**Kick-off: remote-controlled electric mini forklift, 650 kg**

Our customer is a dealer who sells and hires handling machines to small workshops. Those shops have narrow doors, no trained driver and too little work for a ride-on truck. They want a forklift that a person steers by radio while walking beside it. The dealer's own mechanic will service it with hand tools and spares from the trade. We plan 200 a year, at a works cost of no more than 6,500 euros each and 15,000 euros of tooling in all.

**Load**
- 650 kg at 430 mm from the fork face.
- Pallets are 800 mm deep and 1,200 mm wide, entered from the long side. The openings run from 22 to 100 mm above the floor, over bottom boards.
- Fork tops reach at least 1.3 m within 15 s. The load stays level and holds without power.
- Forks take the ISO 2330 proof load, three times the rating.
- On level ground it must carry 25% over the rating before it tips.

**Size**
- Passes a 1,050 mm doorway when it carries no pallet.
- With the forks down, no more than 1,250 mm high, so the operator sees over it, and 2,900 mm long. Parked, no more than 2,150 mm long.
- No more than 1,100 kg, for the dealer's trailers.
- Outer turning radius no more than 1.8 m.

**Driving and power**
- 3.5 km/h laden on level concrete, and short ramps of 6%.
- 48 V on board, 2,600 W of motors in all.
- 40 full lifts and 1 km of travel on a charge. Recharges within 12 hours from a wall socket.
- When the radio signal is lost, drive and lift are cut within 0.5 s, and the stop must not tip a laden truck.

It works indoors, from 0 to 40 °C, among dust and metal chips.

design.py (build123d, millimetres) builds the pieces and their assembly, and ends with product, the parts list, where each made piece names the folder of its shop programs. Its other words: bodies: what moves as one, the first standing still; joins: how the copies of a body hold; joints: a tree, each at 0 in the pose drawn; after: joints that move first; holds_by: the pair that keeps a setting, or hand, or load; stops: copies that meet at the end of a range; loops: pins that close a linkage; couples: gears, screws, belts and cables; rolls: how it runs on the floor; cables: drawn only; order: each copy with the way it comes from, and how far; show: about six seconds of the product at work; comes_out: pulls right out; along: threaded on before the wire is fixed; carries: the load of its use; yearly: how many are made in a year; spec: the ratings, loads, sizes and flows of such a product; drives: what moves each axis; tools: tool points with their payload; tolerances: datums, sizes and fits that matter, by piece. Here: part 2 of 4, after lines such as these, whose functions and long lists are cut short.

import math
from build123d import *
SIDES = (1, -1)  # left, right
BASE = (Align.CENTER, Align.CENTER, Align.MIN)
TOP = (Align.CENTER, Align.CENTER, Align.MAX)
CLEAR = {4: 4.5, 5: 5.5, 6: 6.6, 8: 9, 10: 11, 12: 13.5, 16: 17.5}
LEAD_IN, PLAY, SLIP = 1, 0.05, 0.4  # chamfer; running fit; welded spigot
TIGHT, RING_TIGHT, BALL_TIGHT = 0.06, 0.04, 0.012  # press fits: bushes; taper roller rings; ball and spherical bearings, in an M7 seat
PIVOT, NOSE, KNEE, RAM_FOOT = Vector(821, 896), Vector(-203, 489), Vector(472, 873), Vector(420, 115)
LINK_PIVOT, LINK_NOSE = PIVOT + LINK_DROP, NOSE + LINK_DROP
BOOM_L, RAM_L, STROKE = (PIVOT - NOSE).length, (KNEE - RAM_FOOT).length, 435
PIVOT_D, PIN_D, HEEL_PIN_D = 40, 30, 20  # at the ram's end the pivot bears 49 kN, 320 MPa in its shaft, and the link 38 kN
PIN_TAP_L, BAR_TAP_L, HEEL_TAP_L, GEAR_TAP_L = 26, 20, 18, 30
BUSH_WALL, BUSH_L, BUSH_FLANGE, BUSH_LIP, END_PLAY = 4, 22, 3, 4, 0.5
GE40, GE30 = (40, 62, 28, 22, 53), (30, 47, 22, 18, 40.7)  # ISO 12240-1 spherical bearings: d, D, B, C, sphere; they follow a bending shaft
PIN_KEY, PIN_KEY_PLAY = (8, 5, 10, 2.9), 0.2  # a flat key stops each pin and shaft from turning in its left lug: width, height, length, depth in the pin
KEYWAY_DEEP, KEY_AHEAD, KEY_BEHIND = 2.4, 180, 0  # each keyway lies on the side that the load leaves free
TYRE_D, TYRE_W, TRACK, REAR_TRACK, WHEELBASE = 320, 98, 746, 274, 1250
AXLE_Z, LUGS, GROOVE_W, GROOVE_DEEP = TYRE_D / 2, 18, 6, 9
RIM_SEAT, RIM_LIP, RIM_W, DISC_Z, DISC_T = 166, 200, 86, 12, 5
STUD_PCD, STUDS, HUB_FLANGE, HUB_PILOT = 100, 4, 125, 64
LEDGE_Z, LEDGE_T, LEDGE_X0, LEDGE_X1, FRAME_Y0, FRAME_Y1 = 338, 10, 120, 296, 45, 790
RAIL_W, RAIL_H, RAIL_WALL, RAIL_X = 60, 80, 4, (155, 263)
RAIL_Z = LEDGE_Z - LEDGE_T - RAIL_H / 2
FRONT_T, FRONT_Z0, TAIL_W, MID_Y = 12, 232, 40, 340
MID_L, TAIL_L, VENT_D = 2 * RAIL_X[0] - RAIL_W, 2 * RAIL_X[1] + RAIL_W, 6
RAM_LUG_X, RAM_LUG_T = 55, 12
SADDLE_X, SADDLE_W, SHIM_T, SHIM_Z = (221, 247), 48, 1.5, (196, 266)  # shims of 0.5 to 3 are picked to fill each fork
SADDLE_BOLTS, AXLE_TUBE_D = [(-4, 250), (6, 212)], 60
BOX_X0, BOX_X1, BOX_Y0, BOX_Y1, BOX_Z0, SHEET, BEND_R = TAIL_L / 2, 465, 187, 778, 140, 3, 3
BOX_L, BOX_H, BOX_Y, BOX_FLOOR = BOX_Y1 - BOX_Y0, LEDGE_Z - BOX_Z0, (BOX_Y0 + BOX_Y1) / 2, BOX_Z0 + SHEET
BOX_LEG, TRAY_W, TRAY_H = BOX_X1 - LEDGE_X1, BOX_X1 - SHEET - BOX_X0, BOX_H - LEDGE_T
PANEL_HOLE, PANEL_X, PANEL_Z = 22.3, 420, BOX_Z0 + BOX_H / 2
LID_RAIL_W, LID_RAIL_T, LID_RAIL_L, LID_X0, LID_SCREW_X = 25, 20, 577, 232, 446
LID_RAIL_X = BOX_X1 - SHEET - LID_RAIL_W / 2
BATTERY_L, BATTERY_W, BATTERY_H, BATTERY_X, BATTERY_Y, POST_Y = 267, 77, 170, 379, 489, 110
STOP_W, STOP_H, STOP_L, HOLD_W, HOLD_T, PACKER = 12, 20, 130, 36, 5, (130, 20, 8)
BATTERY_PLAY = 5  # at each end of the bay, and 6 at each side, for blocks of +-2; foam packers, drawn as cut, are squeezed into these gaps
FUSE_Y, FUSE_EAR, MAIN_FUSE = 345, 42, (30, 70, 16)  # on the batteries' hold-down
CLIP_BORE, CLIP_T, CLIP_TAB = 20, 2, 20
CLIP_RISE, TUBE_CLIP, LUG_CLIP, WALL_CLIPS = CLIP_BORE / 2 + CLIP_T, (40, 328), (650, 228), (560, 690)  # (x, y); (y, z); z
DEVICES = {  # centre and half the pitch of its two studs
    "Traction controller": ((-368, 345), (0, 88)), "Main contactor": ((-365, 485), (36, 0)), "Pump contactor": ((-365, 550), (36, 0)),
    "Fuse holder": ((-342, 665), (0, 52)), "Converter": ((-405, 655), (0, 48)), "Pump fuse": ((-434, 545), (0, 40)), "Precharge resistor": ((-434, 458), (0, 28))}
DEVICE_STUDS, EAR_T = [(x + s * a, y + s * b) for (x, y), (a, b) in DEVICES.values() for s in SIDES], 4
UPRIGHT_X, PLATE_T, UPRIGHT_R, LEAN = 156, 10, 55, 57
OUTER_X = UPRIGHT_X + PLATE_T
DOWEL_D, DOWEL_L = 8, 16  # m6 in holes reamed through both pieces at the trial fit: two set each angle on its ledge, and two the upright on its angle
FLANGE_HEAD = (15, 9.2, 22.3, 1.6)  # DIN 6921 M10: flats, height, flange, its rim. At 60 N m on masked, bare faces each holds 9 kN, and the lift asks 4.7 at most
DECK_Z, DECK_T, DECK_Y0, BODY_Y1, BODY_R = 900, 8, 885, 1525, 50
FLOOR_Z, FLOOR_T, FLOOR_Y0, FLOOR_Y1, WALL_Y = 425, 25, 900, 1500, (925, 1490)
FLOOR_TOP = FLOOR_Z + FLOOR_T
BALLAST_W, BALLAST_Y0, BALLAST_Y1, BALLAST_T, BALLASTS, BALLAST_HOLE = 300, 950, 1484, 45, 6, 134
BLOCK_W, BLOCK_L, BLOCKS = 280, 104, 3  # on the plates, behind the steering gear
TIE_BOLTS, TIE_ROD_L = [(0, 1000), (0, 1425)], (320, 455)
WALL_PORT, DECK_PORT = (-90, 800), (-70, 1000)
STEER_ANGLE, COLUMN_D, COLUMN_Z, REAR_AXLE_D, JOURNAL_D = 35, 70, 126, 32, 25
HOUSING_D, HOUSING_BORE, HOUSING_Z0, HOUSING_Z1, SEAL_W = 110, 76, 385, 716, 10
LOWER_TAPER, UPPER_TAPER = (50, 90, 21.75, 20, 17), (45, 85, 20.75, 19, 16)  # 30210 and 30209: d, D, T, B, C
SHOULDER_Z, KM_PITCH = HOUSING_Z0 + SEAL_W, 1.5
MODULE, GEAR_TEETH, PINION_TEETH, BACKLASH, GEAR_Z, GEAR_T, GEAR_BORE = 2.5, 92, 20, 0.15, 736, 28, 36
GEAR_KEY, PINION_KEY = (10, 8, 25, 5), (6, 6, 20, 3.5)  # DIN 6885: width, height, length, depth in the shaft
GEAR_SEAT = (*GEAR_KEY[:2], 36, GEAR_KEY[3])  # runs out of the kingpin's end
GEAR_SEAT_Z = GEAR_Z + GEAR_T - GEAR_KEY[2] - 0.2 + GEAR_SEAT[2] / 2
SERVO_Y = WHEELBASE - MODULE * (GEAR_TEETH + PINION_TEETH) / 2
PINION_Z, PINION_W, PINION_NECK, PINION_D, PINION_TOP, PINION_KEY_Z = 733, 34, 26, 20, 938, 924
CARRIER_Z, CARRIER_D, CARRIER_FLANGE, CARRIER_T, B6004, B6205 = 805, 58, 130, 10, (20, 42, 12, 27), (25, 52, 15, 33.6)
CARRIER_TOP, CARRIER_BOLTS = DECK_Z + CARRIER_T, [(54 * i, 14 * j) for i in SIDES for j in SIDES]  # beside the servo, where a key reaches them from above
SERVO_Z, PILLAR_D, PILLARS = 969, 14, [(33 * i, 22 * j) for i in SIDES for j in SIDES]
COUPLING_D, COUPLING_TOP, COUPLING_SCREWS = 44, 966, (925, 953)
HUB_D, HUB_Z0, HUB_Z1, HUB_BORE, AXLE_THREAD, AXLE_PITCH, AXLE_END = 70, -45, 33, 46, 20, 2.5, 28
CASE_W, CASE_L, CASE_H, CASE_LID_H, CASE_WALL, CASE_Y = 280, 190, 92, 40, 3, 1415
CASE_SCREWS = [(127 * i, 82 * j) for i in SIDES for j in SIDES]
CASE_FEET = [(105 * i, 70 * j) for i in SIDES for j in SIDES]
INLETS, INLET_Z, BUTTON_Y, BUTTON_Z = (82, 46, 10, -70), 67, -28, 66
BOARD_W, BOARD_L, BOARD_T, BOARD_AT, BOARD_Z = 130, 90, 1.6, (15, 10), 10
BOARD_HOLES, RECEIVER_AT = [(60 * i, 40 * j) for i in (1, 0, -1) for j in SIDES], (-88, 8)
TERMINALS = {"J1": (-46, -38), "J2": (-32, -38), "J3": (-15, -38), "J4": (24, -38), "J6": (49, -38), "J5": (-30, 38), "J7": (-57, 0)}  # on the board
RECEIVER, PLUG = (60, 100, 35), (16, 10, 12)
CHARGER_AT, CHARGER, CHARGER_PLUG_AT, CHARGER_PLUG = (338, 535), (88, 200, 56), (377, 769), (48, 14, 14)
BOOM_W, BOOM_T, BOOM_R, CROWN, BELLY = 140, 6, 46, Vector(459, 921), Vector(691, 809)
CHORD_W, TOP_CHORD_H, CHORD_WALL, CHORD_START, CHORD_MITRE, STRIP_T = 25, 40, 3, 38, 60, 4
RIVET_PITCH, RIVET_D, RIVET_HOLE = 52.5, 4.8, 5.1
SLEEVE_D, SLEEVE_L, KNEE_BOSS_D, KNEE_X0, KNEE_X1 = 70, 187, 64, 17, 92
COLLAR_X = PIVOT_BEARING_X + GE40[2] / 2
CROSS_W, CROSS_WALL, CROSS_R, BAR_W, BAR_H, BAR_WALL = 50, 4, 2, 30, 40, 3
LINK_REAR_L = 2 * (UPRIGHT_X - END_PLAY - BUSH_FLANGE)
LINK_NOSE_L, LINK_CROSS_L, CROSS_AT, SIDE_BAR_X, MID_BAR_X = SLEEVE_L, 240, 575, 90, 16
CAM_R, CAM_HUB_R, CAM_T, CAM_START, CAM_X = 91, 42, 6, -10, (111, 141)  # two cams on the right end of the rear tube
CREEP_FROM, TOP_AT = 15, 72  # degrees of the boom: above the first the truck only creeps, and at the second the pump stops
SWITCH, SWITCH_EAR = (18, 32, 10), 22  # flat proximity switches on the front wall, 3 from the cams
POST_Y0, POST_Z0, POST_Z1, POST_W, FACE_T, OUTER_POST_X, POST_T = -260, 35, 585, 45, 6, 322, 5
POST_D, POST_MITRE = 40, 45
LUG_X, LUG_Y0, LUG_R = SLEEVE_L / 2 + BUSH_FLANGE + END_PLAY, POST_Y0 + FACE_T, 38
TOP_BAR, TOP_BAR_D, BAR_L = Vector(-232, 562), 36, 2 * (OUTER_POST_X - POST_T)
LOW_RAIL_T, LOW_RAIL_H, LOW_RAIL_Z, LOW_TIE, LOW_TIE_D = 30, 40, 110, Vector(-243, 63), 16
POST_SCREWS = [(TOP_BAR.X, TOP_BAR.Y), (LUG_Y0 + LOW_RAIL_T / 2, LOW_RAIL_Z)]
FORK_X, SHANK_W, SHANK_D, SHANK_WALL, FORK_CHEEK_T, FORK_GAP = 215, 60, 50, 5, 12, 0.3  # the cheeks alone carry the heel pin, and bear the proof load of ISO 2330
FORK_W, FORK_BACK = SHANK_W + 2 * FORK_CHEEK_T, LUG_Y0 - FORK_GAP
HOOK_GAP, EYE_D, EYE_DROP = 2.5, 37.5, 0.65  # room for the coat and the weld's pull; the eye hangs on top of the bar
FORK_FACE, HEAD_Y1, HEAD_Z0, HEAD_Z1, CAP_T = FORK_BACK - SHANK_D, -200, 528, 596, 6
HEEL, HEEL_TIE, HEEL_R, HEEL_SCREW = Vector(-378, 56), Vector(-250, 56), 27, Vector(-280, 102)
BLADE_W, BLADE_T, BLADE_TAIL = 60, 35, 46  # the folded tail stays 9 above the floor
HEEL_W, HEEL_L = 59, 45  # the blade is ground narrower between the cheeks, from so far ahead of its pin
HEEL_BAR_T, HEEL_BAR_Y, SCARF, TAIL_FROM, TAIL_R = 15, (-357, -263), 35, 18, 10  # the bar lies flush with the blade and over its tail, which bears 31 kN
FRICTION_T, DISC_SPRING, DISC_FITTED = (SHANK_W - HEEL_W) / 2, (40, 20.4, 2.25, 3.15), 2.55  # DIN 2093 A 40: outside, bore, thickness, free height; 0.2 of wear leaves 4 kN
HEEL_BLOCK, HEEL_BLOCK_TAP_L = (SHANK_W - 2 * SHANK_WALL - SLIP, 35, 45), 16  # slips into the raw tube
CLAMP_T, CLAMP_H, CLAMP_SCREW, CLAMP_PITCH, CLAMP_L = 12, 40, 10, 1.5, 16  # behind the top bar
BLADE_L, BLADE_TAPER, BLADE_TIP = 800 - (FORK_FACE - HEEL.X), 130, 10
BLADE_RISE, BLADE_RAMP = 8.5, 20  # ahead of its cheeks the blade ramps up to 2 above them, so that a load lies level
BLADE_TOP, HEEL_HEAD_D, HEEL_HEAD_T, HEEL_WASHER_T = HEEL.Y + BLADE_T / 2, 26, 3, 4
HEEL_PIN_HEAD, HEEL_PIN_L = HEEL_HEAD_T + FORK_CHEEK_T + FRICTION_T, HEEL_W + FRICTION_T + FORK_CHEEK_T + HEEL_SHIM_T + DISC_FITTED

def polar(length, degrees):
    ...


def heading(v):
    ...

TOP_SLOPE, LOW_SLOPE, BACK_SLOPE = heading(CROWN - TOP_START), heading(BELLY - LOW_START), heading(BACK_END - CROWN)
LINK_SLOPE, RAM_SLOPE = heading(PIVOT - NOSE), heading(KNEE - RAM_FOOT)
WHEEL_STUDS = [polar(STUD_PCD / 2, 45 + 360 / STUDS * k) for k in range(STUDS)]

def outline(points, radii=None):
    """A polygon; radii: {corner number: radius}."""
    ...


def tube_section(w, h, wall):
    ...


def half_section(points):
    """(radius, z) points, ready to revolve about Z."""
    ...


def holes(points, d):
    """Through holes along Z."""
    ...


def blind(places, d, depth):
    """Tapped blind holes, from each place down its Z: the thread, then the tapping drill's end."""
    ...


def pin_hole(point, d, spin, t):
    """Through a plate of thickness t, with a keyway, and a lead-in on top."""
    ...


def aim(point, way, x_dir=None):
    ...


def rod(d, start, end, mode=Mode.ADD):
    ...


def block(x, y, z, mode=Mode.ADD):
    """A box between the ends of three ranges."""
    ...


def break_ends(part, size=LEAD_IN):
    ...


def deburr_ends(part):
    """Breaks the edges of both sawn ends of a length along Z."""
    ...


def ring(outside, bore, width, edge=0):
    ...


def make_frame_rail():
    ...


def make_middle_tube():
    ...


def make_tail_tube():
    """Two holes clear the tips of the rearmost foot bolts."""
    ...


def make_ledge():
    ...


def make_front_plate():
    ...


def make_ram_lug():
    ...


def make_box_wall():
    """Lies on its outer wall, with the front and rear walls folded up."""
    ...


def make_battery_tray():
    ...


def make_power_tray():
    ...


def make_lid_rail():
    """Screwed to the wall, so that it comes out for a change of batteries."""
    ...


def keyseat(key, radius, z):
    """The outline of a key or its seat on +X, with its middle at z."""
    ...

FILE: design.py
# ---------------------------------------------------------------- carriage and forks

def make_carriage_lug():
    back, head, rail, bar = NOSE.X + LUG_R, POST_Z1 + 10, LOW_RAIL_H + SLIP, TOP_BAR_D + SLIP
    points = [(LUG_Y0, POST_Z0), (LUG_Y0 + 25, POST_Z0), (LUG_Y0 + 50, LOW_RAIL_Z - 20), (back, LINK_NOSE.Y - 25), (back, NOSE.Y + 25), (TOP_BAR.X + 22, head), (LUG_Y0, head)]
    with BuildPart() as p:
        extrude(outline(points, {3: LUG_R, 4: LUG_R, 5: 25, 6: 8}), PLATE_T)
        block((LUG_Y0, LUG_Y0 + LOW_RAIL_T + SLIP / 2), (LOW_RAIL_Z - rail / 2, LOW_RAIL_Z + rail / 2), (0, PLATE_T), Mode.SUBTRACT)
        block((LUG_Y0, TOP_BAR.X), (TOP_BAR.Y - bar / 2, TOP_BAR.Y + bar / 2), (0, PLATE_T), Mode.SUBTRACT)
        holes([TOP_BAR], bar)
        pin_hole(NOSE, PIN_D, KEY_AHEAD, PLATE_T)
        pin_hole(LINK_NOSE, PIN_D, KEY_BEHIND, PLATE_T)
    return p.part


def make_carriage_face():
    with BuildPart() as p:
        Box(POST_W, FACE_T, POST_Z1 - POST_Z0, align=BASE)
        deburr_ends(p)
    return p.part


def make_top_bar():
    with BuildPart() as p:
        Cylinder(TOP_BAR_D / 2, BAR_L)
        break_ends(p)
        blind([aim((0, 0, s * BAR_L / 2), (0, 0, s)) for s in SIDES], 10, BAR_TAP_L)
    return p.part


def make_low_rail():
    with BuildPart() as p:
        Box(LOW_RAIL_T, LOW_RAIL_H, BAR_L)
        blind([aim((0, 0, s * BAR_L / 2), (0, 0, s)) for s in SIDES], 10, BAR_TAP_L)
    return p.part


def make_low_tie():
    with BuildPart() as p:
        Cylinder(LOW_TIE_D / 2, 2 * LUG_X)
    return p.part


def make_right_post():
    """The heel lies along Z; X is the front leg and Y the side leg."""
    with BuildPart() as p:
        extrude(outline([(0, 0), (POST_W, 0), (POST_W, POST_T), (POST_T, POST_T), (POST_T, POST_D), (0, POST_D)]), POST_Z1 - POST_Z0)
        split(bisect_by=Plane.XY.rotated((POST_MITRE, 0, 0)))
        deburr_ends(p)
        for y, z in POST_SCREWS:
            rod(CLEAR[10], (0, y - POST_Y0, z - POST_Z0), (POST_T, y - POST_Y0, z - POST_Z0), Mode.SUBTRACT)
    return p.part


def make_left_post():
    return mirror(make_right_post(), Plane.XY)


def make_fork_shank():
    with BuildPart() as p:
        extrude(tube_section(SHANK_W, SHANK_D, SHANK_WALL), HEAD_Z1 - BLADE_TOP)
        y, z = HEEL_SCREW.X - FORK_FACE - SHANK_D / 2, HEEL_SCREW.Y - BLADE_TOP
        rod(CLEAR[8], (-SHANK_W, y, z), (SHANK_W, y, z), Mode.SUBTRACT)
    return p.part


def cheek(heel_hole):
    """The head hangs on the top bar; the hook at the foot reaches round the low rail."""
    low, high, under = HEEL.Y - HEEL_R, HEEL.Y + HEEL_R - 3, LOW_RAIL_Z - LOW_RAIL_H / 2 - 2
    hook = LUG_Y0 + LOW_RAIL_T + HOOK_GAP
    points = [(HEEL.X - HEEL_R, low), (hook + 16, low), (hook + 16, LOW_RAIL_Z - 4), (hook, LOW_RAIL_Z - 4), (hook, under), (FORK_BACK, under), (FORK_BACK, HEAD_Z0), (HEAD_Y1, HEAD_Z0),
              (HEAD_Y1, HEAD_Z1), (FORK_FACE, HEAD_Z1), (FORK_FACE, high), (HEEL.X - HEEL_R, high)]
    with BuildPart() as p:
        extrude(outline(points, {0: 24, 1: 14, 2: 5, 4: 1.5, 5: 1.5, 6: 5, 7: 12, 10: 32, 11: 24}), FORK_CHEEK_T)
        holes([TOP_BAR - Vector(0, EYE_DROP)], EYE_D)
        holes([HEEL], heel_hole)
        holes([HEEL_TIE], HEEL_PIN_D)
        holes([HEEL_SCREW], CLEAR[8])
    return p.part


def make_fork_cheek():
    return cheek(HEEL_PIN_D)


def make_inner_cheek():
    """The heel pin's head passes through it, and bears on the blade."""
    return cheek(HEEL_HEAD_D)


def make_heel_bar():
    """Welded between the cheeks and under the shank; the blade's tail bears up against it."""
    front, back = HEEL_BAR_Y
    with BuildPart() as p:
        block((-SHANK_W / 2, SHANK_W / 2), (0, back - front), (-HEEL_BAR_T, 0))
        split(bisect_by=Plane((0, 0, 0), z_dir=(0, *tuple(polar(1, SCARF))[:2])))
    return p.part


def make_heel_block():
    """Fills the foot of the shank, over the heel bar."""
    y, z = HEEL_SCREW.X - FORK_FACE - SHANK_D / 2, HEEL_SCREW.Y - BLADE_TOP
    with BuildPart() as p:
        Box(*HEEL_BLOCK, align=BASE)
        blind([aim((s * HEEL_BLOCK[0] / 2, y, z), (s, 0, 0)) for s in SIDES], 8, HEEL_BLOCK_TAP_L)
    return p.part


def make_clamp_block():
    with BuildPart() as p:
        Box(SHANK_W, CLAMP_H, CLAMP_T, align=BASE)
        Hole(CLAMP_SCREW / 2)
    return p.part


def make_fork_cap():
    with BuildPart() as p:
        block((-FORK_W / 2, FORK_W / 2), (0, HEAD_Y1 - FORK_FACE), (0, CAP_T))
        fillet(p.edges().filter_by(Axis.Z), 2)
    return p.part


def blade_side(stock=0):
    """Side view about the heel pin; stock is left on the face of the tail that bears."""
    t, drop = BLADE_T / 2, HEEL_BAR_T - stock
    top = t + BLADE_RISE
    tail = [(BLADE_TAIL, -t), (BLADE_TAIL, t - drop), (TAIL_FROM + drop * math.tan(math.radians(SCARF)), t - drop), (TAIL_FROM, t)]
    return outline([*tail, (-HEEL_R, t), (-HEEL_R - BLADE_RAMP, top), (-BLADE_L, top), (-BLADE_L, top - BLADE_TIP), (BLADE_TAPER - BLADE_L, -t)], {0: TAIL_R, 4: 20})


def make_blade():
    with BuildPart() as p:
        extrude(blade_side(), BLADE_W)
        for z in (0, (BLADE_W + HEEL_W) / 2):
            block((-HEEL_L, BLADE_TAIL), (-BLADE_T / 2, BLADE_T), (z, z + (BLADE_W - HEEL_W) / 2), Mode.SUBTRACT)
        Hole((HEEL_PIN_D + PLAY) / 2)
    return p.part


def headed_pin(length, head_l):
    r, head, c = (HEEL_PIN_D - PLAY) / 2, (HEEL_HEAD_D - PLAY) / 2, LEAD_IN
    with BuildPart() as p:
        revolve(half_section([(0, -head_l), (head - c, -head_l), (head, c - head_l), (head, 0), (r, 0), (r, length - c), (r - c, length), (0, length)]))
        blind([Pos(0, 0, length)], 8, HEEL_TAP_L)
    return p.part


def make_heel_pin():
    return headed_pin(HEEL_PIN_L, HEEL_PIN_HEAD)


def make_tie_pin():
    return headed_pin(FORK_W, HEEL_HEAD_T)


def make_relay_board():
    with BuildPart() as p:
        Box(BOARD_W, BOARD_L, BOARD_T, align=BASE)
        holes(BOARD_HOLES, 3.2)
    return p.part


# ---------------------------------------------------------------- bought: standard parts

LOCK_NUT_H = {5: 6.2, 6: 7, 12: 14.4, 16: 19.6, 20: 24}
HEX = {5: (8, 3.5, 4.7), 6: (10, 4, 5.2), 8: (13, 5.3, 6.8), 10: (16, 6.4, 8.4), 12: (18, 7.5, 10.8), 16: (24, 10, 14.8), 20: (30, 12.5, 18), 24: (36, 15, 21.5), 30: (46, 18.7, 24)}  # flats, head, nut


def hexagon(flats, height):
    corner = flats / math.sqrt(3)
    edge = (corner - flats / 2) * 0.8
    with BuildPart(mode=Mode.PRIVATE) as p:
        revolve(half_section([(0, 0), (flats / 2, 0), (corner, edge), (corner, height - edge), (flats / 2, height), (0, height)]))
        with BuildSketch():
            RegularPolygon(corner - 0.01, 6)
        extrude(amount=height, mode=Mode.INTERSECT)
    return p.part


def make_bolt(d, length):
    with BuildPart() as p:
        add(hexagon(*HEX[d][:2]))
        Cylinder(d / 2, length, align=TOP)
    return p.part


def make_flange_bolt(length):
    flats, height, flange, rim = FLANGE_HEAD
    with BuildPart() as p:
        revolve(half_section([(0, -length), (5, -length), (5, 0), (flange / 2, 0), (flange / 2, rim), (flats / 2 - 0.2, 2 * rim), (0, 2 * rim)]))
        with Locations((0, 0, rim)):
            add(hexagon(flats, height - rim))
    return p.part


def make_dowel():
    with BuildPart() as p:
        Cylinder(DOWEL_D / 2, DOWEL_L, align=BASE)
        break_ends(p, 0.8)
    return p.part


def make_disc_spring():
    """As fitted, 0.6 lower than free."""
    outside, bore, t, _ = DISC_SPRING
    with BuildPart() as p:
        revolve(half_section([(outside / 2, 0), (outside / 2, t), (bore / 2 + 1, DISC_FITTED), (bore / 2, DISC_FITTED), (bore / 2, DISC_FITTED - t), (outside / 2 - 1, 0)]))
    return p.part


def make_nut(d, flats=None, height=None):
    with BuildPart() as p:
        add(hexagon(flats or HEX[d][0], height or HEX[d][2]))
        Hole(d / 2)
    return p.part


def make_lock_nut(d):
    flats, _, height = HEX[d]
    with BuildPart() as p:
        add(hexagon(flats, height))
        revolve(half_section([(0, height), (0.47 * flats, height), (0.4 * flats, LOCK_NUT_H[d]), (0, LOCK_NUT_H[d])]))
        Hole(d / 2)
    return p.part


def make_rivet():
    """A blind rivet as set, through the boom's side and the chord's wall."""
    r, grip = RIVET_D / 2, BOOM_T + CHORD_WALL
    with BuildPart() as p:
        revolve(half_section([(0, -grip - 4), (r, -grip - 4), (3.5, -grip - 1.5), (3.5, -grip), (r, -grip), (r, 0), (4.9, 0), (4.9, 0.5), (3.8, 1.5), (1.8, 2.1), (0, 2.1)]))
    return p.part


def make_stud():
    with BuildPart() as p:
        Cylinder(2.5, 15, align=BASE)
        chamfer(p.edges().sort_by(Axis.Z)[-1], 0.6)
    return p.part


def make_cable_clip():
    """A P-clip that stands on z = 0; the cables run along Y."""
    with BuildPart() as p:
        rod(2 * CLIP_RISE, (0, -6, CLIP_RISE), (0, 6, CLIP_RISE))
        block((0, CLIP_TAB + 6), (-6, 6), (0, CLIP_T))
        rod(CLIP_BORE, (0, -6, CLIP_RISE), (0, 6, CLIP_RISE), Mode.SUBTRACT)
        holes([(CLIP_TAB, 0)], CLEAR[4])
    return p.part


def make_screw(d, length, head, height, domed=False):
    r = head / 2
    crown = [(r, 0.15 * height), (0.85 * r, 0.5 * height), (0.42 * r, height)] if domed else [(r, 0.9 * height), (0.9 * r, height)]
    with BuildPart() as p:
        revolve(half_section([(0, -length), (d / 2, -length), (d / 2, 0), (r, 0), *crown, (0, height)]))
        with BuildSketch(Plane.XY.offset(height)):
            RegularPolygon((0.3 if domed else 0.4) * d, 6, major_radius=False)
        extrude(amount=-0.55 * height, mode=Mode.SUBTRACT)
    return p.part


def make_set_screw(d, length, socket=True):
    with BuildPart() as p:
        Cylinder(d / 2, length, align=TOP)
        chamfer(p.edges().sort_by(Axis.Z)[0], 0.6)
        if socket:
            with BuildSketch():
                RegularPolygon(d / 4, 6, major_radius=False)
            extrude(amount=-0.39 * length, mode=Mode.SUBTRACT)
    return p.part


def make_pinion_key():
    with BuildPart() as p:
        extrude(keyseat(PINION_KEY, PINION_D / 2, PINION_KEY_Z), PINION_KEY[1])
    return p.part


def make_gear_key():
    """Round below and square above, where the gear's washer shuts it in."""
    with BuildPart() as p:
        extrude(keyseat(GEAR_SEAT, (GEAR_BORE - PLAY) / 2, GEAR_SEAT_Z), GEAR_KEY[1])
        split(bisect_by=Plane.XY.offset(GEAR_SEAT_Z - GEAR_SEAT[2] / 2 + GEAR_KEY[2]), keep=Keep.BOTTOM)
    return p.part


def make_pin_key():
    width, height, length, _ = PIN_KEY
    with BuildPart() as p:
        block((0, height), (-width / 2, width / 2), (-length, 0))
    return p.part


def make_ball_ring(bearing):
    """The inner ring of a spherical bearing, about its middle."""
    bore, _, width, _, sphere = bearing
    with BuildPart() as p:
        Sphere(sphere / 2)
        Cylinder(sphere, width, mode=Mode.INTERSECT)
        Hole(bore / 2)
    return p.part


def make_socket_ring(bearing):
    _, outside, _, width, sphere = bearing
    with BuildPart() as p:
        Cylinder(outside / 2, width)
        break_ends(p, 0.6)
        Sphere((sphere + 2 * PLAY) / 2, mode=Mode.SUBTRACT)
    return p.part


def make_inner_ring(bearing):
    return ring(bearing[3], bearing[0], bearing[2])


def make_outer_ring(bearing):
    return ring(bearing[1], bearing[3] + 0.6, bearing[2], 0.3)


def make_cone(bearing):
    d, outside, _, width, _ = bearing
    with BuildPart() as p:
        revolve(half_section([(d / 2, 0), (d / 2 + 8, 0), (outside / 2 - 4, 3), (outside / 2 - 8, width - 1), (d / 2 + 5, width), (d / 2, width)]))
    return p.part


def make_cup(bearing):
    _, outside, total, width, cup = bearing
    race = lambda z: outside / 2 - 3.9 - 4 * (z - 3) / (width - 4)
    with BuildPart() as p:
        revolve(half_section([(race(total - cup), total - cup), (outside / 2, total - cup), (outside / 2, total), (race(width - 1), total), (race(width - 1), width - 1)]))
    return p.part


def make_slotted_nut():
    with BuildPart() as p:
        revolve(half_section([(UPPER_TAPER[0] / 2, 0), (28, 0), (32.5, 2.5), (32.5, 10), (UPPER_TAPER[0] / 2, 10)]))
        with PolarLocations(32.5, 4):
            Box(5, 6, 10, align=BASE, mode=Mode.SUBTRACT)
    return p.part


def make_nipple():
    with BuildPart() as p:
        add(hexagon(7, 3))
        revolve(half_section([(0, -6), (3, -6), (3, 0), (2.4, 0), (2.4, 6), (3.2, 7.5), (2, 10), (0, 10)]))
    return p.part


def make_grommet(hole, panel):
    r, lip = hole / 2, 3
    with BuildPart() as p:
        revolve(half_section([(r - 3, -2), (r + lip, -2), (r + lip, 0), (r, 0), (r, panel), (r + lip, panel), (r + lip, panel + 2), (r - 3, panel + 2)]))
    return p.part


# ---------------------------------------------------------------- bought: wheels and drives

def make_tyre():
    r, w, seat, lip = TYRE_D / 2, TYRE_W / 2, RIM_SEAT / 2, RIM_LIP / 2
    half = [(seat, RIM_W / 2 - 4), (lip, RIM_W / 2 - 4), (lip, RIM_W / 2), (lip + 10, w - 2), (r - 28, w), (r - 22, w - 1.5), (r - 3, w - 5), (r, w - 22)]
    step, g = math.pi * r / LUGS / 2, GROOVE_W / 2
    groove = [(-step - g, -9 - g), (-step + g, -9 - g), (step + g, 9 - g), (step + g, 24), (step + g + 5, w + 1), (step - g + 2, w + 1), (step - g, 24), (step - g, 9 + g), (-step - g, -9 + g)]
    with BuildPart() as p:
        revolve(half_section(half + [(a, -z) for a, z in reversed(half)]))
        cuts = []
        for k in range(2 * LUGS):
            face = Plane((r - GROOVE_DEEP, 0, 0), x_dir=(0, 1, 0), z_dir=(1, 0, 0)) * outline([(a, b * (-1) ** k) for a, b in groove])
            cuts.append(Rot(0, 0, 180 / LUGS * k) * extrude(face, GROOVE_DEEP + 1, dir=(1, 0, 0), mode=Mode.PRIVATE))
        add(cuts[::2], mode=Mode.SUBTRACT)
        add(cuts[1::2], mode=Mode.SUBTRACT)
    return p.part


def make_rim():
    seat, lip, w, hole, top = RIM_SEAT / 2, RIM_LIP / 2, RIM_W / 2, HUB_PILOT / 2 + 0.25, DISC_Z + DISC_T
    points = [(hole, DISC_Z), (seat - 4, DISC_Z), (seat - 4, -w), (lip, -w), (lip, 4 - w), (seat, 4 - w), (seat, w - 4), (lip, w - 4), (lip, w + 3), (lip - 5, w + 3), (lip - 8, w),
              (seat - 4, w), (seat - 5, top + 14), (seat - 10, top + 11), (seat - 15, top), (hole, top)]
    with BuildPart() as p:
        revolve(Plane.XZ * outline(points, {8: 2, 9: 2, 11: 3, 14: 4}))
        holes(WHEEL_STUDS, CLEAR[12])
    return p.part


MOTOR_AT, MOTOR_X, BRAKE_X, CASE_X = Vector(125, 165), -205, -255, 45


def keyed_plug(point, way, x_dir):
    """A unit's socket, with its latched plug in it."""
    _, thick, high = PLUG
    with Locations(aim(point, way, x_dir)):
        Box(*PLUG, align=BASE)
        with Locations((0, thick / 2, high / 4)):
            Box(thick / 2, thick / 2, high / 2, align=BASE)


def make_transaxle():
    with BuildPart() as p:
        with BuildSketch(Plane.YZ):
            with Locations((0, AXLE_Z)):
                Circle(78)
            with Locations(MOTOR_AT):
                Circle(66)
            add(outline([(7, AXLE_Z - 77), (MOTOR_AT.X + 6, MOTOR_AT.Y - 65), (MOTOR_AT.X + 4, MOTOR_AT.Y + 65), (4, AXLE_Z + 77)]))
        extrude(amount=CASE_X, both=True)
        for s in SIDES:
            rod(AXLE_TUBE_D, (0, 0, AXLE_Z), (s * (TRACK / 2 - 40), 0, AXLE_Z))
            rod(110, (s * CASE_X, 0, AXLE_Z), (s * (CASE_X + 12), 0, AXLE_Z))
            rod(76, (s * (TRACK / 2 - 50), 0, AXLE_Z), (s * (TRACK / 2 + 1.5), 0, AXLE_Z))
            block((s * SADDLE_X[0], s * SADDLE_X[1]), (-SADDLE_W / 2, SADDLE_W / 2), (AXLE_Z, 270))
            rod(30.1, (s * 20, 0, AXLE_Z), (s * TRACK, 0, AXLE_Z), Mode.SUBTRACT)
        for y, z in SADDLE_BOLTS:
            rod(CLEAR[12], (-BOX_X0, y, z), (-CASE_X - 20, y, z), Mode.SUBTRACT)
            rod(CLEAR[12], (BOX_X0, y, z), (CASE_X + 20, y, z), Mode.SUBTRACT)
    return p.part


def make_traction_motor():
    y, z, _ = MOTOR_AT
    with BuildPart() as p:
        rod(118, (-CASE_X, y, z), (MOTOR_X, y, z))
        for x in (-CASE_X - 12, MOTOR_X + 14):
            rod(126, (x - 14, y, z), (x, y, z))
        block((-175, -135), (y, y + 70), (z - 18, z + 18))
        keyed_plug((-155, y + 68, z + 12), (0, 1, 0), (-1, 0, 0))
    return p.part


def make_motor_brake():
    y, z, _ = MOTOR_AT
    with BuildPart() as p:
        rod(70, (MOTOR_X, y, z), (MOTOR_X - 12, y, z))
        rod(96, (MOTOR_X - 12, y, z), (BRAKE_X, y, z))
        block((BRAKE_X - 4, BRAKE_X), (y - 8, y + 8), (z - 70, z + 10))
        keyed_plug((-238, y + 46, z), (0, 1, 0), (-1, 0, 0))
    return p.part


def make_half_shaft():
    with BuildPart() as p:
        rod(30, (0, 0, 20.5 - TRACK / 2), (0, 0, DISC_Z + 26))
        rod(HUB_FLANGE, (0, 0, 2), (0, 0, DISC_Z))
        rod(HUB_PILOT, (0, 0, DISC_Z), (0, 0, DISC_Z + 8))
        with Locations((0, 0, DISC_Z + 8)):
            add(hexagon(36, 13))
        with Locations(*[v + Vector(0, 0, DISC_Z) for v in WHEEL_STUDS]):
            Cylinder(6, 24, align=BASE)
    return p.part


RAM_BORE, RAM_ROD, PISTON_Z, PISTON_L, BARREL_L = 63, 40, 60, 40, 590
FOOT_D, FOOT_X, ROD_EYE_D, ROD_EYE_W = 56, RAM_LUG_X - END_PLAY - BUSH_FLANGE, 70, 30  # the eye floats 2 each way between the knee bosses
EYE_NIPPLE = Vector(0, *tuple(polar(1, 125))[:2])  # toward the opening in the boom's back
PACK_Y, PACK_TOP, TANK, TANK_Z, VALVE_H = 120, 458, (100, 130), (65, 265), 50  # the tank holds 2.3 L inside its walls, and the stroke takes 1.36
SOLENOID_Z, PACK_POSTS = 292, (345, 375)


def make_ram_barrel():
    """The foot takes two bushes, with a grease nipple between them."""
    with BuildPart() as p:
        rod(FOOT_D, (-FOOT_X, 0, 0), (FOOT_X, 0, 0))
        rod(48, (0, 0, 0), (0, 0, 32))
        rod(76, (0, 0, 32), (0, 0, BARREL_L))
        rod(RAM_BORE, (0, 0, PISTON_Z), (0, 0, PISTON_Z + PISTON_L + STROKE), Mode.SUBTRACT)
        rod(RAM_ROD + 0.1, (0, 0, PISTON_Z), (0, 0, BARREL_L), Mode.SUBTRACT)
        rod(PIN_D + 2 * BUSH_WALL, (-FOOT_X, 0, 0), (FOOT_X, 0, 0), Mode.SUBTRACT)
        rod(6, (0, 0, 0), (0, -FOOT_D, 0), Mode.SUBTRACT)
    return p.part


def make_ram_rod():
    eye = Vector(0, 0, RAM_L)
    with BuildPart() as p:
        rod(RAM_BORE - 0.1, (0, 0, PISTON_Z), (0, 0, PISTON_Z + PISTON_L))
        rod(RAM_ROD, (0, 0, PISTON_Z), (0, 0, RAM_L - ROD_EYE_D / 2 - 10))
        rod(ROD_EYE_W - 1, (0, 0, BARREL_L), eye)
        rod(ROD_EYE_D, (-ROD_EYE_W / 2, 0, RAM_L), (ROD_EYE_W / 2, 0, RAM_L))
        rod(GE30[1] - BALL_TIGHT, (-ROD_EYE_W, 0, RAM_L), (ROD_EYE_W, 0, RAM_L), Mode.SUBTRACT)
        rod(6, eye, eye + EYE_NIPPLE * ROD_EYE_D, Mode.SUBTRACT)
    return p.part


def make_power_pack():
    """Tank, valve block with the lowering solenoid and its plug, and motor, on the back of the barrel."""
    low, high = TANK_Z
    with BuildPart() as p:
        with BuildSketch(Plane.XY.offset(low)), Locations((0, PACK_Y)):
            RectangleRounded(*TANK, 20)
        extrude(amount=high - low)
        block((-36, 50), (20, PACK_Y + 50), (high, high + VALVE_H))
        rod(76, (0, 0, high), (0, 0, high + VALVE_H), Mode.SUBTRACT)
        rod(34, (-36, PACK_Y + 20, SOLENOID_Z), (-72, PACK_Y + 20, SOLENOID_Z))
        keyed_plug((-72, PACK_Y + 20, SOLENOID_Z), (-1, 0, 0), (0, -1, 0))
        rod(96, (0, PACK_Y, high + VALVE_H), (0, PACK_Y, PACK_TOP))
        rod(84, (0, PACK_Y, PACK_TOP - 4), (0, PACK_Y, PACK_TOP), Mode.SUBTRACT)
        rod(28, (0, PACK_Y, PACK_TOP - 4), (0, PACK_Y, PACK_TOP + 4))
        for z in PACK_POSTS:
            rod(8, (0, PACK_Y + 20, z), (-58, PACK_Y + 20, z))
    return p.part


SERVO_W, SERVO_FRONT, SERVO_L, SERVO_H, SENSOR_H = 90, -32, 188, 58, 70


def make_servo_gearbox():
    with BuildPart() as p:
        block((-SERVO_W / 2, SERVO_W / 2), (SERVO_FRONT, SERVO_FRONT + SERVO_L), (0, SERVO_H))
        fillet(p.edges().filter_by(Axis.Z), 4)
        rod(PINION_D + 0.1, (0, 0, 0), (0, 0, 40), Mode.SUBTRACT)
        for x, y in PILLARS:
            rod(8, (x, y, 0), (x, y, 18), Mode.SUBTRACT)
        rod(16, (0, 45, 18), (SERVO_W / 2 + 2, 45, 18))
    return p.part


def make_servo_motor():
    with BuildPart() as p:
        rod(72, (0, 115, 0), (0, 115, -62))
        chamfer(p.edges().sort_by(Axis.Z)[0], 3)
    return p.part


def make_angle_sensor():
    with BuildPart() as p:
        block((-42, 42), (SERVO_FRONT + 2, 62), (SERVO_H, SERVO_H + 14))
        block((-32, 32), (SERVO_FRONT + 4, 60), (SERVO_H + 14, SERVO_H + SENSOR_H))
        block((-22, 22), (SERVO_FRONT - 2, 0), (SERVO_H + 24, SERVO_H + 58))
        for y in (-12, 44):
            rod(30, (0, y, SERVO_H + SENSOR_H), (0, y, SERVO_H + SENSOR_H + 30))
        chamfer(p.faces().group_by(Axis.Z)[-1].edges(), 3)
    return p.part


def make_servo_shaft():
    with BuildPart() as p:
        rod(PINION_D, (0, 0, PINION_TOP + 2), (0, 0, SERVO_Z + 39.5))
        block((0, PINION_D / 2 + 2.5), (-3, 3), (PINION_TOP + 4, COUPLING_TOP))
    return p.part


def make_coupling():
    with BuildPart() as p:
        rod(COUPLING_D, (0, 0, CARRIER_TOP + 2), (0, 0, COUPLING_TOP))
        with Locations((0, 0, CARRIER_TOP)), PolarLocations(COUPLING_D / 2, 20, start_angle=9):
            Box(4, 2.6, COUPLING_TOP - CARRIER_TOP, align=BASE, mode=Mode.SUBTRACT)
        rod(PINION_NECK + 1, (0, 0, CARRIER_TOP), (0, 0, CARRIER_TOP + 2))
        rod(PINION_D + 0.02, (0, 0, CARRIER_TOP), (0, 0, COUPLING_TOP), Mode.SUBTRACT)
        block((0, PINION_D / 2 + 2.8), (-3, 3), (CARRIER_TOP, COUPLING_TOP), Mode.SUBTRACT)
        for z in COUPLING_SCREWS:
            rod(6, (0, 0, z), (-COUPLING_D, 0, z), Mode.SUBTRACT)
    return p.part

# ---------------------------------------------------------------- bought: electrics

def make_battery():
    with BuildPart() as p:
        Box(BATTERY_W, BATTERY_L, BATTERY_H, align=BASE)
        fillet(p.edges().filter_by(Axis.Z), 5)
        for s in SIDES:
            rod(14, (0, s * POST_Y, BATTERY_H), (0, s * POST_Y, BATTERY_H + 5))
    return p.part


def device(name, size, posts, plugs=()):
    """A case on a foot with two screw holes. On top, posts take the ring lugs of the power cables, and plugs the rest."""
    a, b = DEVICES[name][1]
    with BuildPart() as p:
        Box(*size, align=BASE)
        fillet(p.edges().filter_by(Axis.Z), 4)
        Box(2 * a + 16 if a else size[0] - 10, 2 * b + 16 if b else size[1] - 10, EAR_T, align=BASE)
        holes([(a, b), (-a, -b)], CLEAR[5])
        for x, y in posts:
            rod(8, (x, y, size[2]), (x, y, size[2] + POST_H))
        for x, y in plugs:
            keyed_plug((x, y, size[2]), (0, 0, 1), (1, 0, 0))
    return p.part


POST_H, CONTROLLER, CONTACTOR, FUSE, CONVERTER = 10, (96, 156, 52), (50, 50, 78), (34, 84, 30), (64, 76, 32)
PUMP_FUSE, RESISTOR = (30, 60, 22), (24, 36, 16)


def make_traction_controller():
    return device("Traction controller", CONTROLLER, [(-25, 60), (-25, 20), (-25, -20), (20, -60), (20, -30), (20, 0)], [(20, 35), (20, 62)])


def make_contactor():
    return device("Main contactor", CONTACTOR, [(-14, -8), (14, -8)], [(0, 15)])


def make_fuse_holder():
    return device("Fuse holder", FUSE, [(0, 0)] + [(9 * i, 28 * j) for i in SIDES for j in SIDES])


def make_main_fuse():
    with BuildPart() as p:
        Box(*MAIN_FUSE, align=BASE)
        fillet(p.edges().filter_by(Axis.Z), 4)
        Box(14, 2 * FUSE_EAR + 12, CLIP_T, align=BASE)
        holes([(0, s * FUSE_EAR) for s in SIDES], CLEAR[4])
    return p.part


def make_converter():
    return device("Converter", CONVERTER, [], [(0, -22), (0, 22)])


def make_pump_fuse():
    return device("Pump fuse", PUMP_FUSE, [(0, -18), (0, 18)])


def make_precharge_resistor():
    return device("Precharge resistor", RESISTOR, [(0, -10), (0, 10)])


def make_boom_switch():
    with BuildPart() as p:
        Box(*SWITCH, align=BASE)
        chamfer(p.faces().sort_by(Axis.Z)[-1].edges(), 1)
        Box(10, 2 * SWITCH_EAR + 10, CLIP_T, align=BASE)
        holes([(0, s * SWITCH_EAR) for s in SIDES], CLEAR[4])
    return p.part


def panel_part(body, deep, knob, high):
    """A 22 mm panel switch or socket: z = 0 is the panel's inner face, and a ring nut draws it outward."""
    with BuildPart() as p:
        Box(body, body, deep, align=TOP)
        rod(22, (0, 0, 0), (0, 0, 11))
        rod(knob, (0, 0, 11), (0, 0, 11 + high))
        chamfer(p.edges().sort_by(Axis.Z)[-1], 1.5)
    return p.part


def make_isolator():
    return panel_part(48, 40, 20, 24)


def make_charge_socket():
    return panel_part(30, 14, 21, 6)


def make_power_button():
    return panel_part(30, 38, 21, 5)


def make_stop_button():
    return panel_part(30, 38, 21, 14)


def make_stop_head():
    with BuildPart() as p:
        revolve(half_section([(10.5, 15), (20, 15), (20, 22), (15, 28), (0, 31), (0, 25), (10.5, 25)]))
    return p.part


def make_box_socket():
    """z = 0 is the wall's outer face; the rib in its mouth keys the plug."""
    with BuildPart() as p:
        add(hexagon(19, 4))
        rod(16, (0, 0, -8), (0, 0, 12))
        rod(12, (0, 0, 4), (0, 0, 12), Mode.SUBTRACT)
        block((5, 7), (-1, 1), (4, 12))
    return p.part


def make_box_plug():
    with BuildPart() as p:
        revolve(half_section([(0, 4), (5.9, 4), (5.9, 12), (8, 12), (8, 5), (10.5, 5), (10.5, 19), (8, 24), (0, 24)]))
        block((4.9, 6), (-1.1, 1.1), (4, 12), Mode.SUBTRACT)
    return p.part


def case_shell(height):
    with BuildPart(mode=Mode.PRIVATE) as p:
        with BuildSketch():
            RectangleRounded(CASE_W, CASE_L, 6)
        extrude(amount=height)
        chamfer(p.faces().sort_by(Axis.Z)[0].edges(), 1.5)
        with BuildSketch(Plane.XY.offset(CASE_WALL)):
            RectangleRounded(CASE_W - 2 * CASE_WALL, CASE_L - 2 * CASE_WALL, 3)
        extrude(amount=height, mode=Mode.SUBTRACT)
        with Locations(*[(x, y, 2) for x, y in CASE_SCREWS]):
            Box(22, 22, height - 2, align=BASE)
    return p.part


def make_control_case():
    with BuildPart() as p:
        add(case_shell(CASE_H))
        holes(CASE_FEET, CLEAR[5])
        for x, y in CASE_SCREWS:
            rod(4, (x, y, CASE_H - 16), (x, y, CASE_H), Mode.SUBTRACT)
        for x, y in BOARD_HOLES:
            x, y = x + BOARD_AT[0], y + BOARD_AT[1]
            rod(7, (x, y, 1), (x, y, BOARD_Z))
            rod(3, (x, y, 2), (x, y, BOARD_Z), Mode.SUBTRACT)
        for x in INLETS:
            rod(16.3, (x, -CASE_L / 2, INLET_Z), (x, 0, INLET_Z), Mode.SUBTRACT)
        rod(PANEL_HOLE, (-CASE_W, BUTTON_Y, BUTTON_Z), (CASE_W, BUTTON_Y, BUTTON_Z), Mode.SUBTRACT)
    return p.part


def make_control_lid():
    with BuildPart() as p:
        add(case_shell(CASE_LID_H))
        holes(CASE_SCREWS, CLEAR[4])
        for x, y in CASE_SCREWS:
            rod(11, (x, y, 0), (x, y, CASE_LID_H - 8), Mode.SUBTRACT)
    return p.part


def make_receiver():
    with BuildPart() as p:
        Box(*RECEIVER, align=BASE)
        fillet(p.edges().filter_by(Axis.Z), 4)
        rod(8, (0, 38, RECEIVER[2]), (0, 38, 100))
        keyed_plug((15, 0, RECEIVER[2]), (0, 0, 1), (0, 1, 0))
    return p.part


def make_charger():
    with BuildPart() as p:
        Box(*CHARGER, align=BASE)
        fillet(p.edges().filter_by(Axis.Z), 5)
        chamfer(p.faces().sort_by(Axis.Z)[-1].edges(), 3)
        with Locations((0, 0, CHARGER[2])):
            Box(56, 130, 1, align=TOP, mode=Mode.SUBTRACT)
        with Locations((8, -CHARGER[1] / 2, 28)), GridLocations(8, 0, 6, 1):
            Box(3, 6, 30, mode=Mode.SUBTRACT)
    return p.part


def make_charger_plug():
    with BuildPart() as p:
        Box(*CHARGER_PLUG, align=BASE)
        fillet(p.edges().filter_by(Axis.X), 3)
    return p.part


# ---------------------------------------------------------------- places

def beside(side, x, t):
    """For a plate drawn in side view, with its inner face at x."""
    return Location(Plane.YZ.offset(x if side > 0 else -x - t))


def across(side, y, t):
    """For a plate drawn in front view, with its front face at y."""
    return aim((0, y + t * (side > 0), 0), (0, -side, 0), (side, 0, 0))


def flat(side, z, t):
    """For a plate drawn in plan, with its underside at z; the right one is turned over."""
    return aim((0, 0, z + t * (side < 0)), (0, 0, side), (side, 0, 0))


def out(side, x, point, spin=0):
    """On the axis through the side-view point, at x on that side, pointing outward."""
    y, z, *_ = point
    return aim((side * x, y, z), (side, 0, 0), (0, *tuple(polar(1, spin))[:2]))


def along(x, point, degrees):
    """Z runs from the side-view point at that slope; X is the truck's x."""
    y, z, *_ = point
    return aim((x, y, z), (0, *tuple(polar(1, degrees))[:2]), (1, 0, 0))


def sloped(point, degrees, up=0):
    """Y runs from the side-view point at that slope."""
    return Location((0, point.X, point.Y), (degrees, 0, 0)) * Pos(0, 0, up)


def link_cross(station, length):
    return LINK_PLACE * aim((-length / 2, 0, station), (1, 0, 0), (0, 1, 0))


def space(point, x=0):
    return [x, point.X, point.Y]


STEERING = Location((0, WHEELBASE, 0), (0, 0, STEER_ANGLE))
GEAR_PLACE = STEERING * Pos(0, 0, GEAR_Z)
PINION_PLACE = Location((0, SERVO_Y, 0), (0, 0, 90 + 180 / PINION_TEETH - (STEER_ANGLE + 90) * GEAR_TEETH / PINION_TEETH))
SERVO_PLACE, CASE_PLACE = Pos(0, SERVO_Y, SERVO_Z), Pos(0, CASE_Y, DECK_Z)
RAM_PLACE = along(0, RAM_FOOT, RAM_SLOPE)
LINK_PLACE = along(0, LINK_PIVOT, heading(NOSE - PIVOT))
FRONT_WHEELS = [out(s, TRACK / 2, (0, AXLE_Z)) for s in SIDES]
REAR_WHEELS = [STEERING * out(s, REAR_TRACK / 2, (0, AXLE_Z)) for s in SIDES]
LOWER_BEARING, UPPER_BEARING = Pos(0, WHEELBASE, SHOULDER_Z), aim((0, WHEELBASE, HOUSING_Z1), (0, 0, -1))
PINION_BEARINGS = [Pos(0, SERVO_Y, z) for z in (CARRIER_Z, CARRIER_TOP - B6004[2])]
HUB_BEARINGS = [w * Pos(0, 0, z) for w in REAR_WHEELS for z in (HUB_Z0, HUB_Z1 - B6205[2])]
PINS = [(RAM_FOOT, RAM_LUG_X + RAM_LUG_T, KEY_BEHIND), (KNEE, KNEE_X1, KEY_BEHIND), (NOSE, LUG_X + PLATE_T, KEY_AHEAD), (LINK_NOSE, LUG_X + PLATE_T, KEY_BEHIND)]
SHAFTS = [(PIVOT, OUTER_X, KEY_BEHIND), (LINK_PIVOT, OUTER_X, KEY_AHEAD)]
PIN_PLACES = [out(1, 0, at, spin) for at, _, spin in PINS + SHAFTS]
PIN_ENDS = [out(s, x, at) for at, x, _ in PINS for s in SIDES]
KEY_PLACES = [out(1, x, at, spin) * Pos(((PIVOT_D if at == PIVOT else PIN_D) - PLAY) / 2 - PIN_KEY[3], 0, 0) for at, x, spin in PINS + SHAFTS]
BUSHES = [out(s, x, at, slope + 90) for at, x, slope in ((NOSE, SLEEVE_L / 2, LINK_SLOPE), (LINK_NOSE, LINK_NOSE_L / 2, LINK_SLOPE), (LINK_PIVOT, LINK_REAR_L / 2, LINK_SLOPE), (RAM_FOOT, FOOT_X, RAM_SLOPE))
          for s in SIDES]
NOSE_PLACE = out(1, 0, NOSE, 205)
NIPPLES = [NOSE_PLACE * aim((SLEEVE_D / 2, 0, 0), (1, 0, 0)), *[LINK_PLACE * aim((0, CROSS_W / 2, z), (0, 1, 0)) for z in (BOOM_L, 0)],
           RAM_PLACE * aim((0, -FOOT_D / 2, 0), (0, -1, 0)), RAM_PLACE * aim(Vector(0, 0, RAM_L) + EYE_NIPPLE * ROD_EYE_D / 2, EYE_NIPPLE)]
CAM_PLACES = [out(1, -x - CAM_T / 2, LINK_PIVOT, LINK_SLOPE) for x in CAM_X]
SWITCH_PLACES = [aim((-x, WALL_Y[0], LINK_PIVOT.Y), (0, -1, 0), (1, 0, 0)) for x in CAM_X]
BACK_PLACE = sloped(CROWN, BACK_SLOPE, -STRIP_T)
COLLARS = [out(s, COLLAR_X, PIVOT, 90) for s in SIDES]
HEEL_PINS, TIE_PINS = [out(s, FORK_X - HEEL_W / 2, HEEL) for s in SIDES], [out(s, FORK_X - FORK_W / 2, HEEL_TIE) for s in SIDES]
HEEL_ENDS = [end for heel, tie in zip(HEEL_PINS, TIE_PINS) for end in (heel * Pos(0, 0, HEEL_PIN_L), tie * Pos(0, 0, FORK_W))]
BUTTONS = [CASE_PLACE * out(s, CASE_W / 2 - CASE_WALL, (BUTTON_Y, BUTTON_Z)) for s in SIDES]
ISOLATOR_PLACE = aim((-PANEL_X, BOX_Y1 - SHEET, PANEL_Z), (0, 1, 0), (1, 0, 0))
SOCKET_PLACE, FUSE_PLACE = Pos(2 * PANEL_X, 0, 0) * ISOLATOR_PLACE, Pos(BATTERY_X, FUSE_Y, BOX_FLOOR + BATTERY_H + HOLD_T)
CLIPS = [aim((*TUBE_CLIP, RAIL_Z - RAIL_H / 2), (0, 0, -1), (0, 1, 0)), aim((-RAM_LUG_X - RAM_LUG_T, *LUG_CLIP), (-1, 0, 0), (0, 0, -1)),
         *[aim((WALL_PORT[0], WALL_Y[0], z), (0, -1, 0), (1, 0, 0)) for z in WALL_CLIPS]]
INLET_PLACES = [CASE_PLACE * aim((x, -CASE_L / 2, INLET_Z), (0, -1, 0), (1, 0, 0)) for x in INLETS]
PACKERS = [*[aim((BATTERY_X + s * TRAY_W / 2 - s * SHEET / 2, BATTERY_Y + j * BATTERY_L / 2, PANEL_Z), (-s, 0, 0), (0, 1, 0)) for s in SIDES for j in SIDES],
           *[aim((BATTERY_X, BATTERY_Y + j * (BATTERY_L + BATTERY_PLAY), BOX_FLOOR + STOP_H / 2), (0, -j, 0), (1, 0, 0)) for j in SIDES]]
BOARD_PLACE = CASE_PLACE * Pos(*BOARD_AT, BOARD_Z)
HOLD_Z, BALLAST_TOP = BOX_FLOOR + BATTERY_H, FLOOR_TOP + BALLASTS * BALLAST_T
TIE_TOPS = [Pos(*TIE_BOLTS[0], BALLAST_TOP), Pos(*TIE_BOLTS[1], BALLAST_TOP + BLOCKS * BALLAST_T)]
LEFT, RIGHT, AHEAD, BEHIND, UP, DOWN = (1, 0, 0), (-1, 0, 0), (0, -1, 0), (0, 1, 0), (0, 0, 1), (0, 0, -1)
OUTWARD = {1: LEFT, 2: RIGHT}
REAR_WAY = {k: tuple(polar(s, STEER_ANGLE)) for k, s in zip((1, 2), SIDES)}
RAM_WAY = space((KNEE - RAM_FOOT).normalized())


def swing(stroke):
    """Degrees that the boom has risen at this stroke of the ram."""
    a, b = (KNEE - PIVOT).length, (RAM_FOOT - PIVOT).length
    corner = lambda c: math.degrees(math.acos((a * a + b * b - c * c) / (2 * a * b)))
    return corner(RAM_L + stroke) - corner(RAM_L)


BOOM_SWING = swing(STROKE)  # 91.4 degrees
TOP_STROKE = (PIVOT + (KNEE - PIVOT).rotate(Axis.Z, -TOP_AT) - RAM_FOOT).length - RAM_L  # the pump stops 56 before the ram's end, with the blades raised from 82 to 1337
CAP_EDGE = Vector(FORK_FACE, HEAD_Z1 + CAP_T) - HEEL
FOLD = 180 - heading(CAP_EDGE) - math.degrees(math.asin((BLADE_T / 2 + BLADE_RISE) / CAP_EDGE.length))  # past upright, onto the cap
FORK_IN, FORK_OUT = FORK_X - FORK_W / 2 - HEEL_HEAD_T - LUG_X - PLATE_T, OUTER_POST_X - POST_W - FORK_X - FORK_W / 2 - HEEL_WASHER_T - HEX[8][1]
LOAD_CENTRE = [0, FORK_FACE - 430, BLADE_TOP + BLADE_RISE]


# ---------------------------------------------------------------- short forms for the product

def c(name, first=1, last=None):
    """The names of the copies from first to last."""
    return [f"{name}-{k}" for k in range(first, (last or first) + 1)]


def one(*names):
    return [f"{name}-1" for name in names]


def share(name, count, k):
    """The k-th lot of so many copies: 1 is the left side, 2 the right."""
    return c(name, count * (k - 1) + 1, count * k)


def put(copies, way=None, travel=100):
    return {"put": copies, "from": list(way), "travel": travel} if way else {"put": copies}


def sides(name, count=1, travel=100, inside=False, start=0):
    return [put(share(name, count, k + start), OUTWARD[3 - k if inside else k], travel) for k in OUTWARD]


def group(name, steps, way, travel):
    return [{"group": name, "steps": steps}, put(["@" + name], way, travel)]


def keyed(name, k, key, travel):
    """A pin or shaft goes in from the left with its key in place."""
    return group(f"{name} {k}".lower(), [put(c(name, k)), put(c("Pin key", key), KEY_PLACES[key - 1].x_axis.direction, 20)], LEFT, travel)


def join(how, first, second):
    return [[a, b, how] for a in first for b in second]


def made(name, material, finish, **more):
    return {name: {"folder": name.lower().replace(" ", "_"), "material": material, "finish": finish, **more}}


def family(material, finish, *names):
    return {k: v for name in names for k, v in made(name, material, finish).items()}


def standard(what, finish, *names):
    return {name: {"bought": what, "finish": finish} for name in names}


def unit(what, finish, grams, material="steel", **more):
    return {"bought": what, "finish": finish, "material": material, "grams": grams, **more}


def thread(d, pitch, start, end, male=False):
    return {"male": male, "d": d, "pitch": pitch, "from": list(start), "to": list(end)}


def hinge(name, on, moves, point, axis=LEFT, **more):
    return {"name": name, "type": "hinge", "on": on, "moves": moves, "at": list(point), "axis": list(axis), **more}


def lead(d, finish, start, *points, end=DOWN, body="frame"):
    """A cable through the points; start and end are its directions there, and body carries its last point."""
    spots = [Vector(p) for p in points]
    ways = [Vector(start), *(((b - a).normalized() + (e - b).normalized()).normalized() for a, b, e in zip(spots, spots[1:], spots[2:])), Vector(end)]
    bodies = ["frame"] * (len(spots) - 1) + [body]
    return {"d": d, "finish": finish, "through": [[b, list(p), list(w)] for b, p, w in zip(bodies, spots, ways)]}


def travel(way):
    """The rear pair trails along while the front wheels drive."""
    return {"roll": way, **{f"{side} rear wheel": math.degrees(way / AXLE_Z) for side in ("left", "right")}}


def on_ram(x, y, z):
    return (RAM_PLACE * Pos(x, y, z)).position


def terminal(name):
    return (BOARD_PLACE * Pos(*TERMINALS[name], 10)).position


def inlet(k, out_by):
    return (INLET_PLACES[k] * Pos(0, 0, out_by)).position


def clipped(clip, k, *stations):
    """Points of the k-th cable of a bundle, at these stations along a clip's axis."""
    x, z = ((-4.8, 0), (4, 4), (4, -4), (-2.5, 7.4))[k]
    return [(CLIPS[clip] * Pos(x, y, CLIP_RISE + z)).position for y in stations]


def to_deck(k):
    """The way of the k-th cable from the right box, up the front wall and through the rear body, to the underside of the deck."""
    x = 12 * (k - 1)
    return [(-325, 722 + x, 204), (-290, 730 + x, 200), (-190, 770 + x, 205), (-100 + x, 850, 290), (-90 + x, 875, 440), *clipped(2, k, -25, 0), *clipped(3, k, 0, 20), (-90 + x, 886, 772),
            (-90 + x, 930, 802), (-78 + x, 990, 835), (-70 + x, 1003, 890)]


S235, S355, CRMO, C45, BRONZE = "mild steel S235", "structural steel S355", "alloy steel 42CrMo4", "steel C45", "phosphor bronze"
BLACK, RED, GREY, ZINC, DARK = "#141416 paint", "#dc1430 paint", "#a39f95 paint", "zinc steel", "blackened steel"
PLUS, MINUS = "red rubber", "black rubber"
AXLE = "transaxle 48 V 1200 W brushless, 40:1 gearbox, differential, Hall sensors, spring brake 6 N m with 12 V 18 W coil, axle load 1800 kg"
RAM = "electro-hydraulic actuator 48 V 1200 W with thermal cut-out, cylinder 63/40 x 435 with end cushion, 2.3 L tank, relief 100 bar, check valve, soft-shift lowering valve with flow control, 12 V 8 W coil and manual override"
SERVO = "worm gear servo 48 V 200 W, 50:1, 33 N m, with driver (0-5 V command, enable input, window output) and multi-turn absolute magnetic encoder"
WHEEL = "wheel 320 x 98, solid lugged tyre on a 6 inch rim, PCD 100, 900 kg at 6 km/h"
CASE = "ABS enclosure 280 x 190 x 132 IP65 with lid gasket, drilled"
RADIO = ("industrial radio receiver 2.4 GHz, 12 V 1.5 W, with monitored stop relay (time-out 0.3 s) and neutral relay 8 A, three switched and two 0-5 V outputs; "
         "sold as a set with its paired handset (proportional stick, raise and lower keys, stop key)")
STOP = "emergency stop button 22 mm, latching, 2 NC 10 A"
PIVOT_BEARING, EYE_BEARING = "spherical plain bearing GE 40 UK-2RS, PTFE lined, sealed", "spherical plain bearing GE 30 ES, with grease groove"
INLET = "circular connector M16 IP67, 8 poles 5 A, coded: panel socket with pigtail, and locking plug"

if __name__ == "__main__":
    def at(piece, places):
        return [place * piece for place in places]

    def both(x, points):
        return [out(s, x, point) for s in SIDES for point in points]

    m10x16, m12x25, m4x6, m5x6 = make_flange_bolt(16), make_bolt(12, 25), make_screw(4, 6, 7.6, 2.2, True), make_screw(5, 6, 9.5, 2.75, True)
    tyre, rim, contactor, dowel, m5x10 = make_tyre(), make_rim(), make_contactor(), make_dowel(), make_screw(5, 10, 9.5, 2.75, True)
    device_place = lambda name: Pos(*DEVICES[name][0], BOX_FLOOR)
    assembly = Compound(children=[
        *at(make_frame_rail(), [along(s * x, (FRAME_Y1 - TAIL_W, RAIL_Z), 180) for s in SIDES for x in RAIL_X]),  # Frame rail
        out(1, -MID_L / 2, (MID_Y, RAIL_Z)) * make_middle_tube(),  # Middle tube-1
        out(1, -TAIL_L / 2, (FRAME_Y1 - TAIL_W / 2, RAIL_Z)) * make_tail_tube(),  # Tail tube-1
        *at(make_front_plate(), [across(s, FRAME_Y0, FRONT_T) for s in SIDES]),  # Front plate
        *at(make_ledge(), [flat(s, LEDGE_Z - LEDGE_T, LEDGE_T) for s in SIDES]),  # Ledge
        *at(make_ram_lug(), [beside(s, RAM_LUG_X, RAM_LUG_T) for s in SIDES]),  # Ram lug
        *at(make_box_wall(), [aim((s * BOX_X1, BOX_Y, PANEL_Z), (-s, 0, 0), (0, 1, 0)) for s in SIDES]),  # Box wall
        Pos(BOX_X0, BOX_Y, BOX_Z0) * make_battery_tray(),  # Battery tray-1
        Location((-BOX_X0, BOX_Y, BOX_Z0), (0, 0, 180)) * make_power_tray(),  # Power tray-1
        *at(make_lid_rail(), [Location((s * LID_RAIL_X, BOX_Y, LEDGE_Z - LID_RAIL_T), (0, 0, 90 - 90 * s)) for s in SIDES]),  # Lid rail
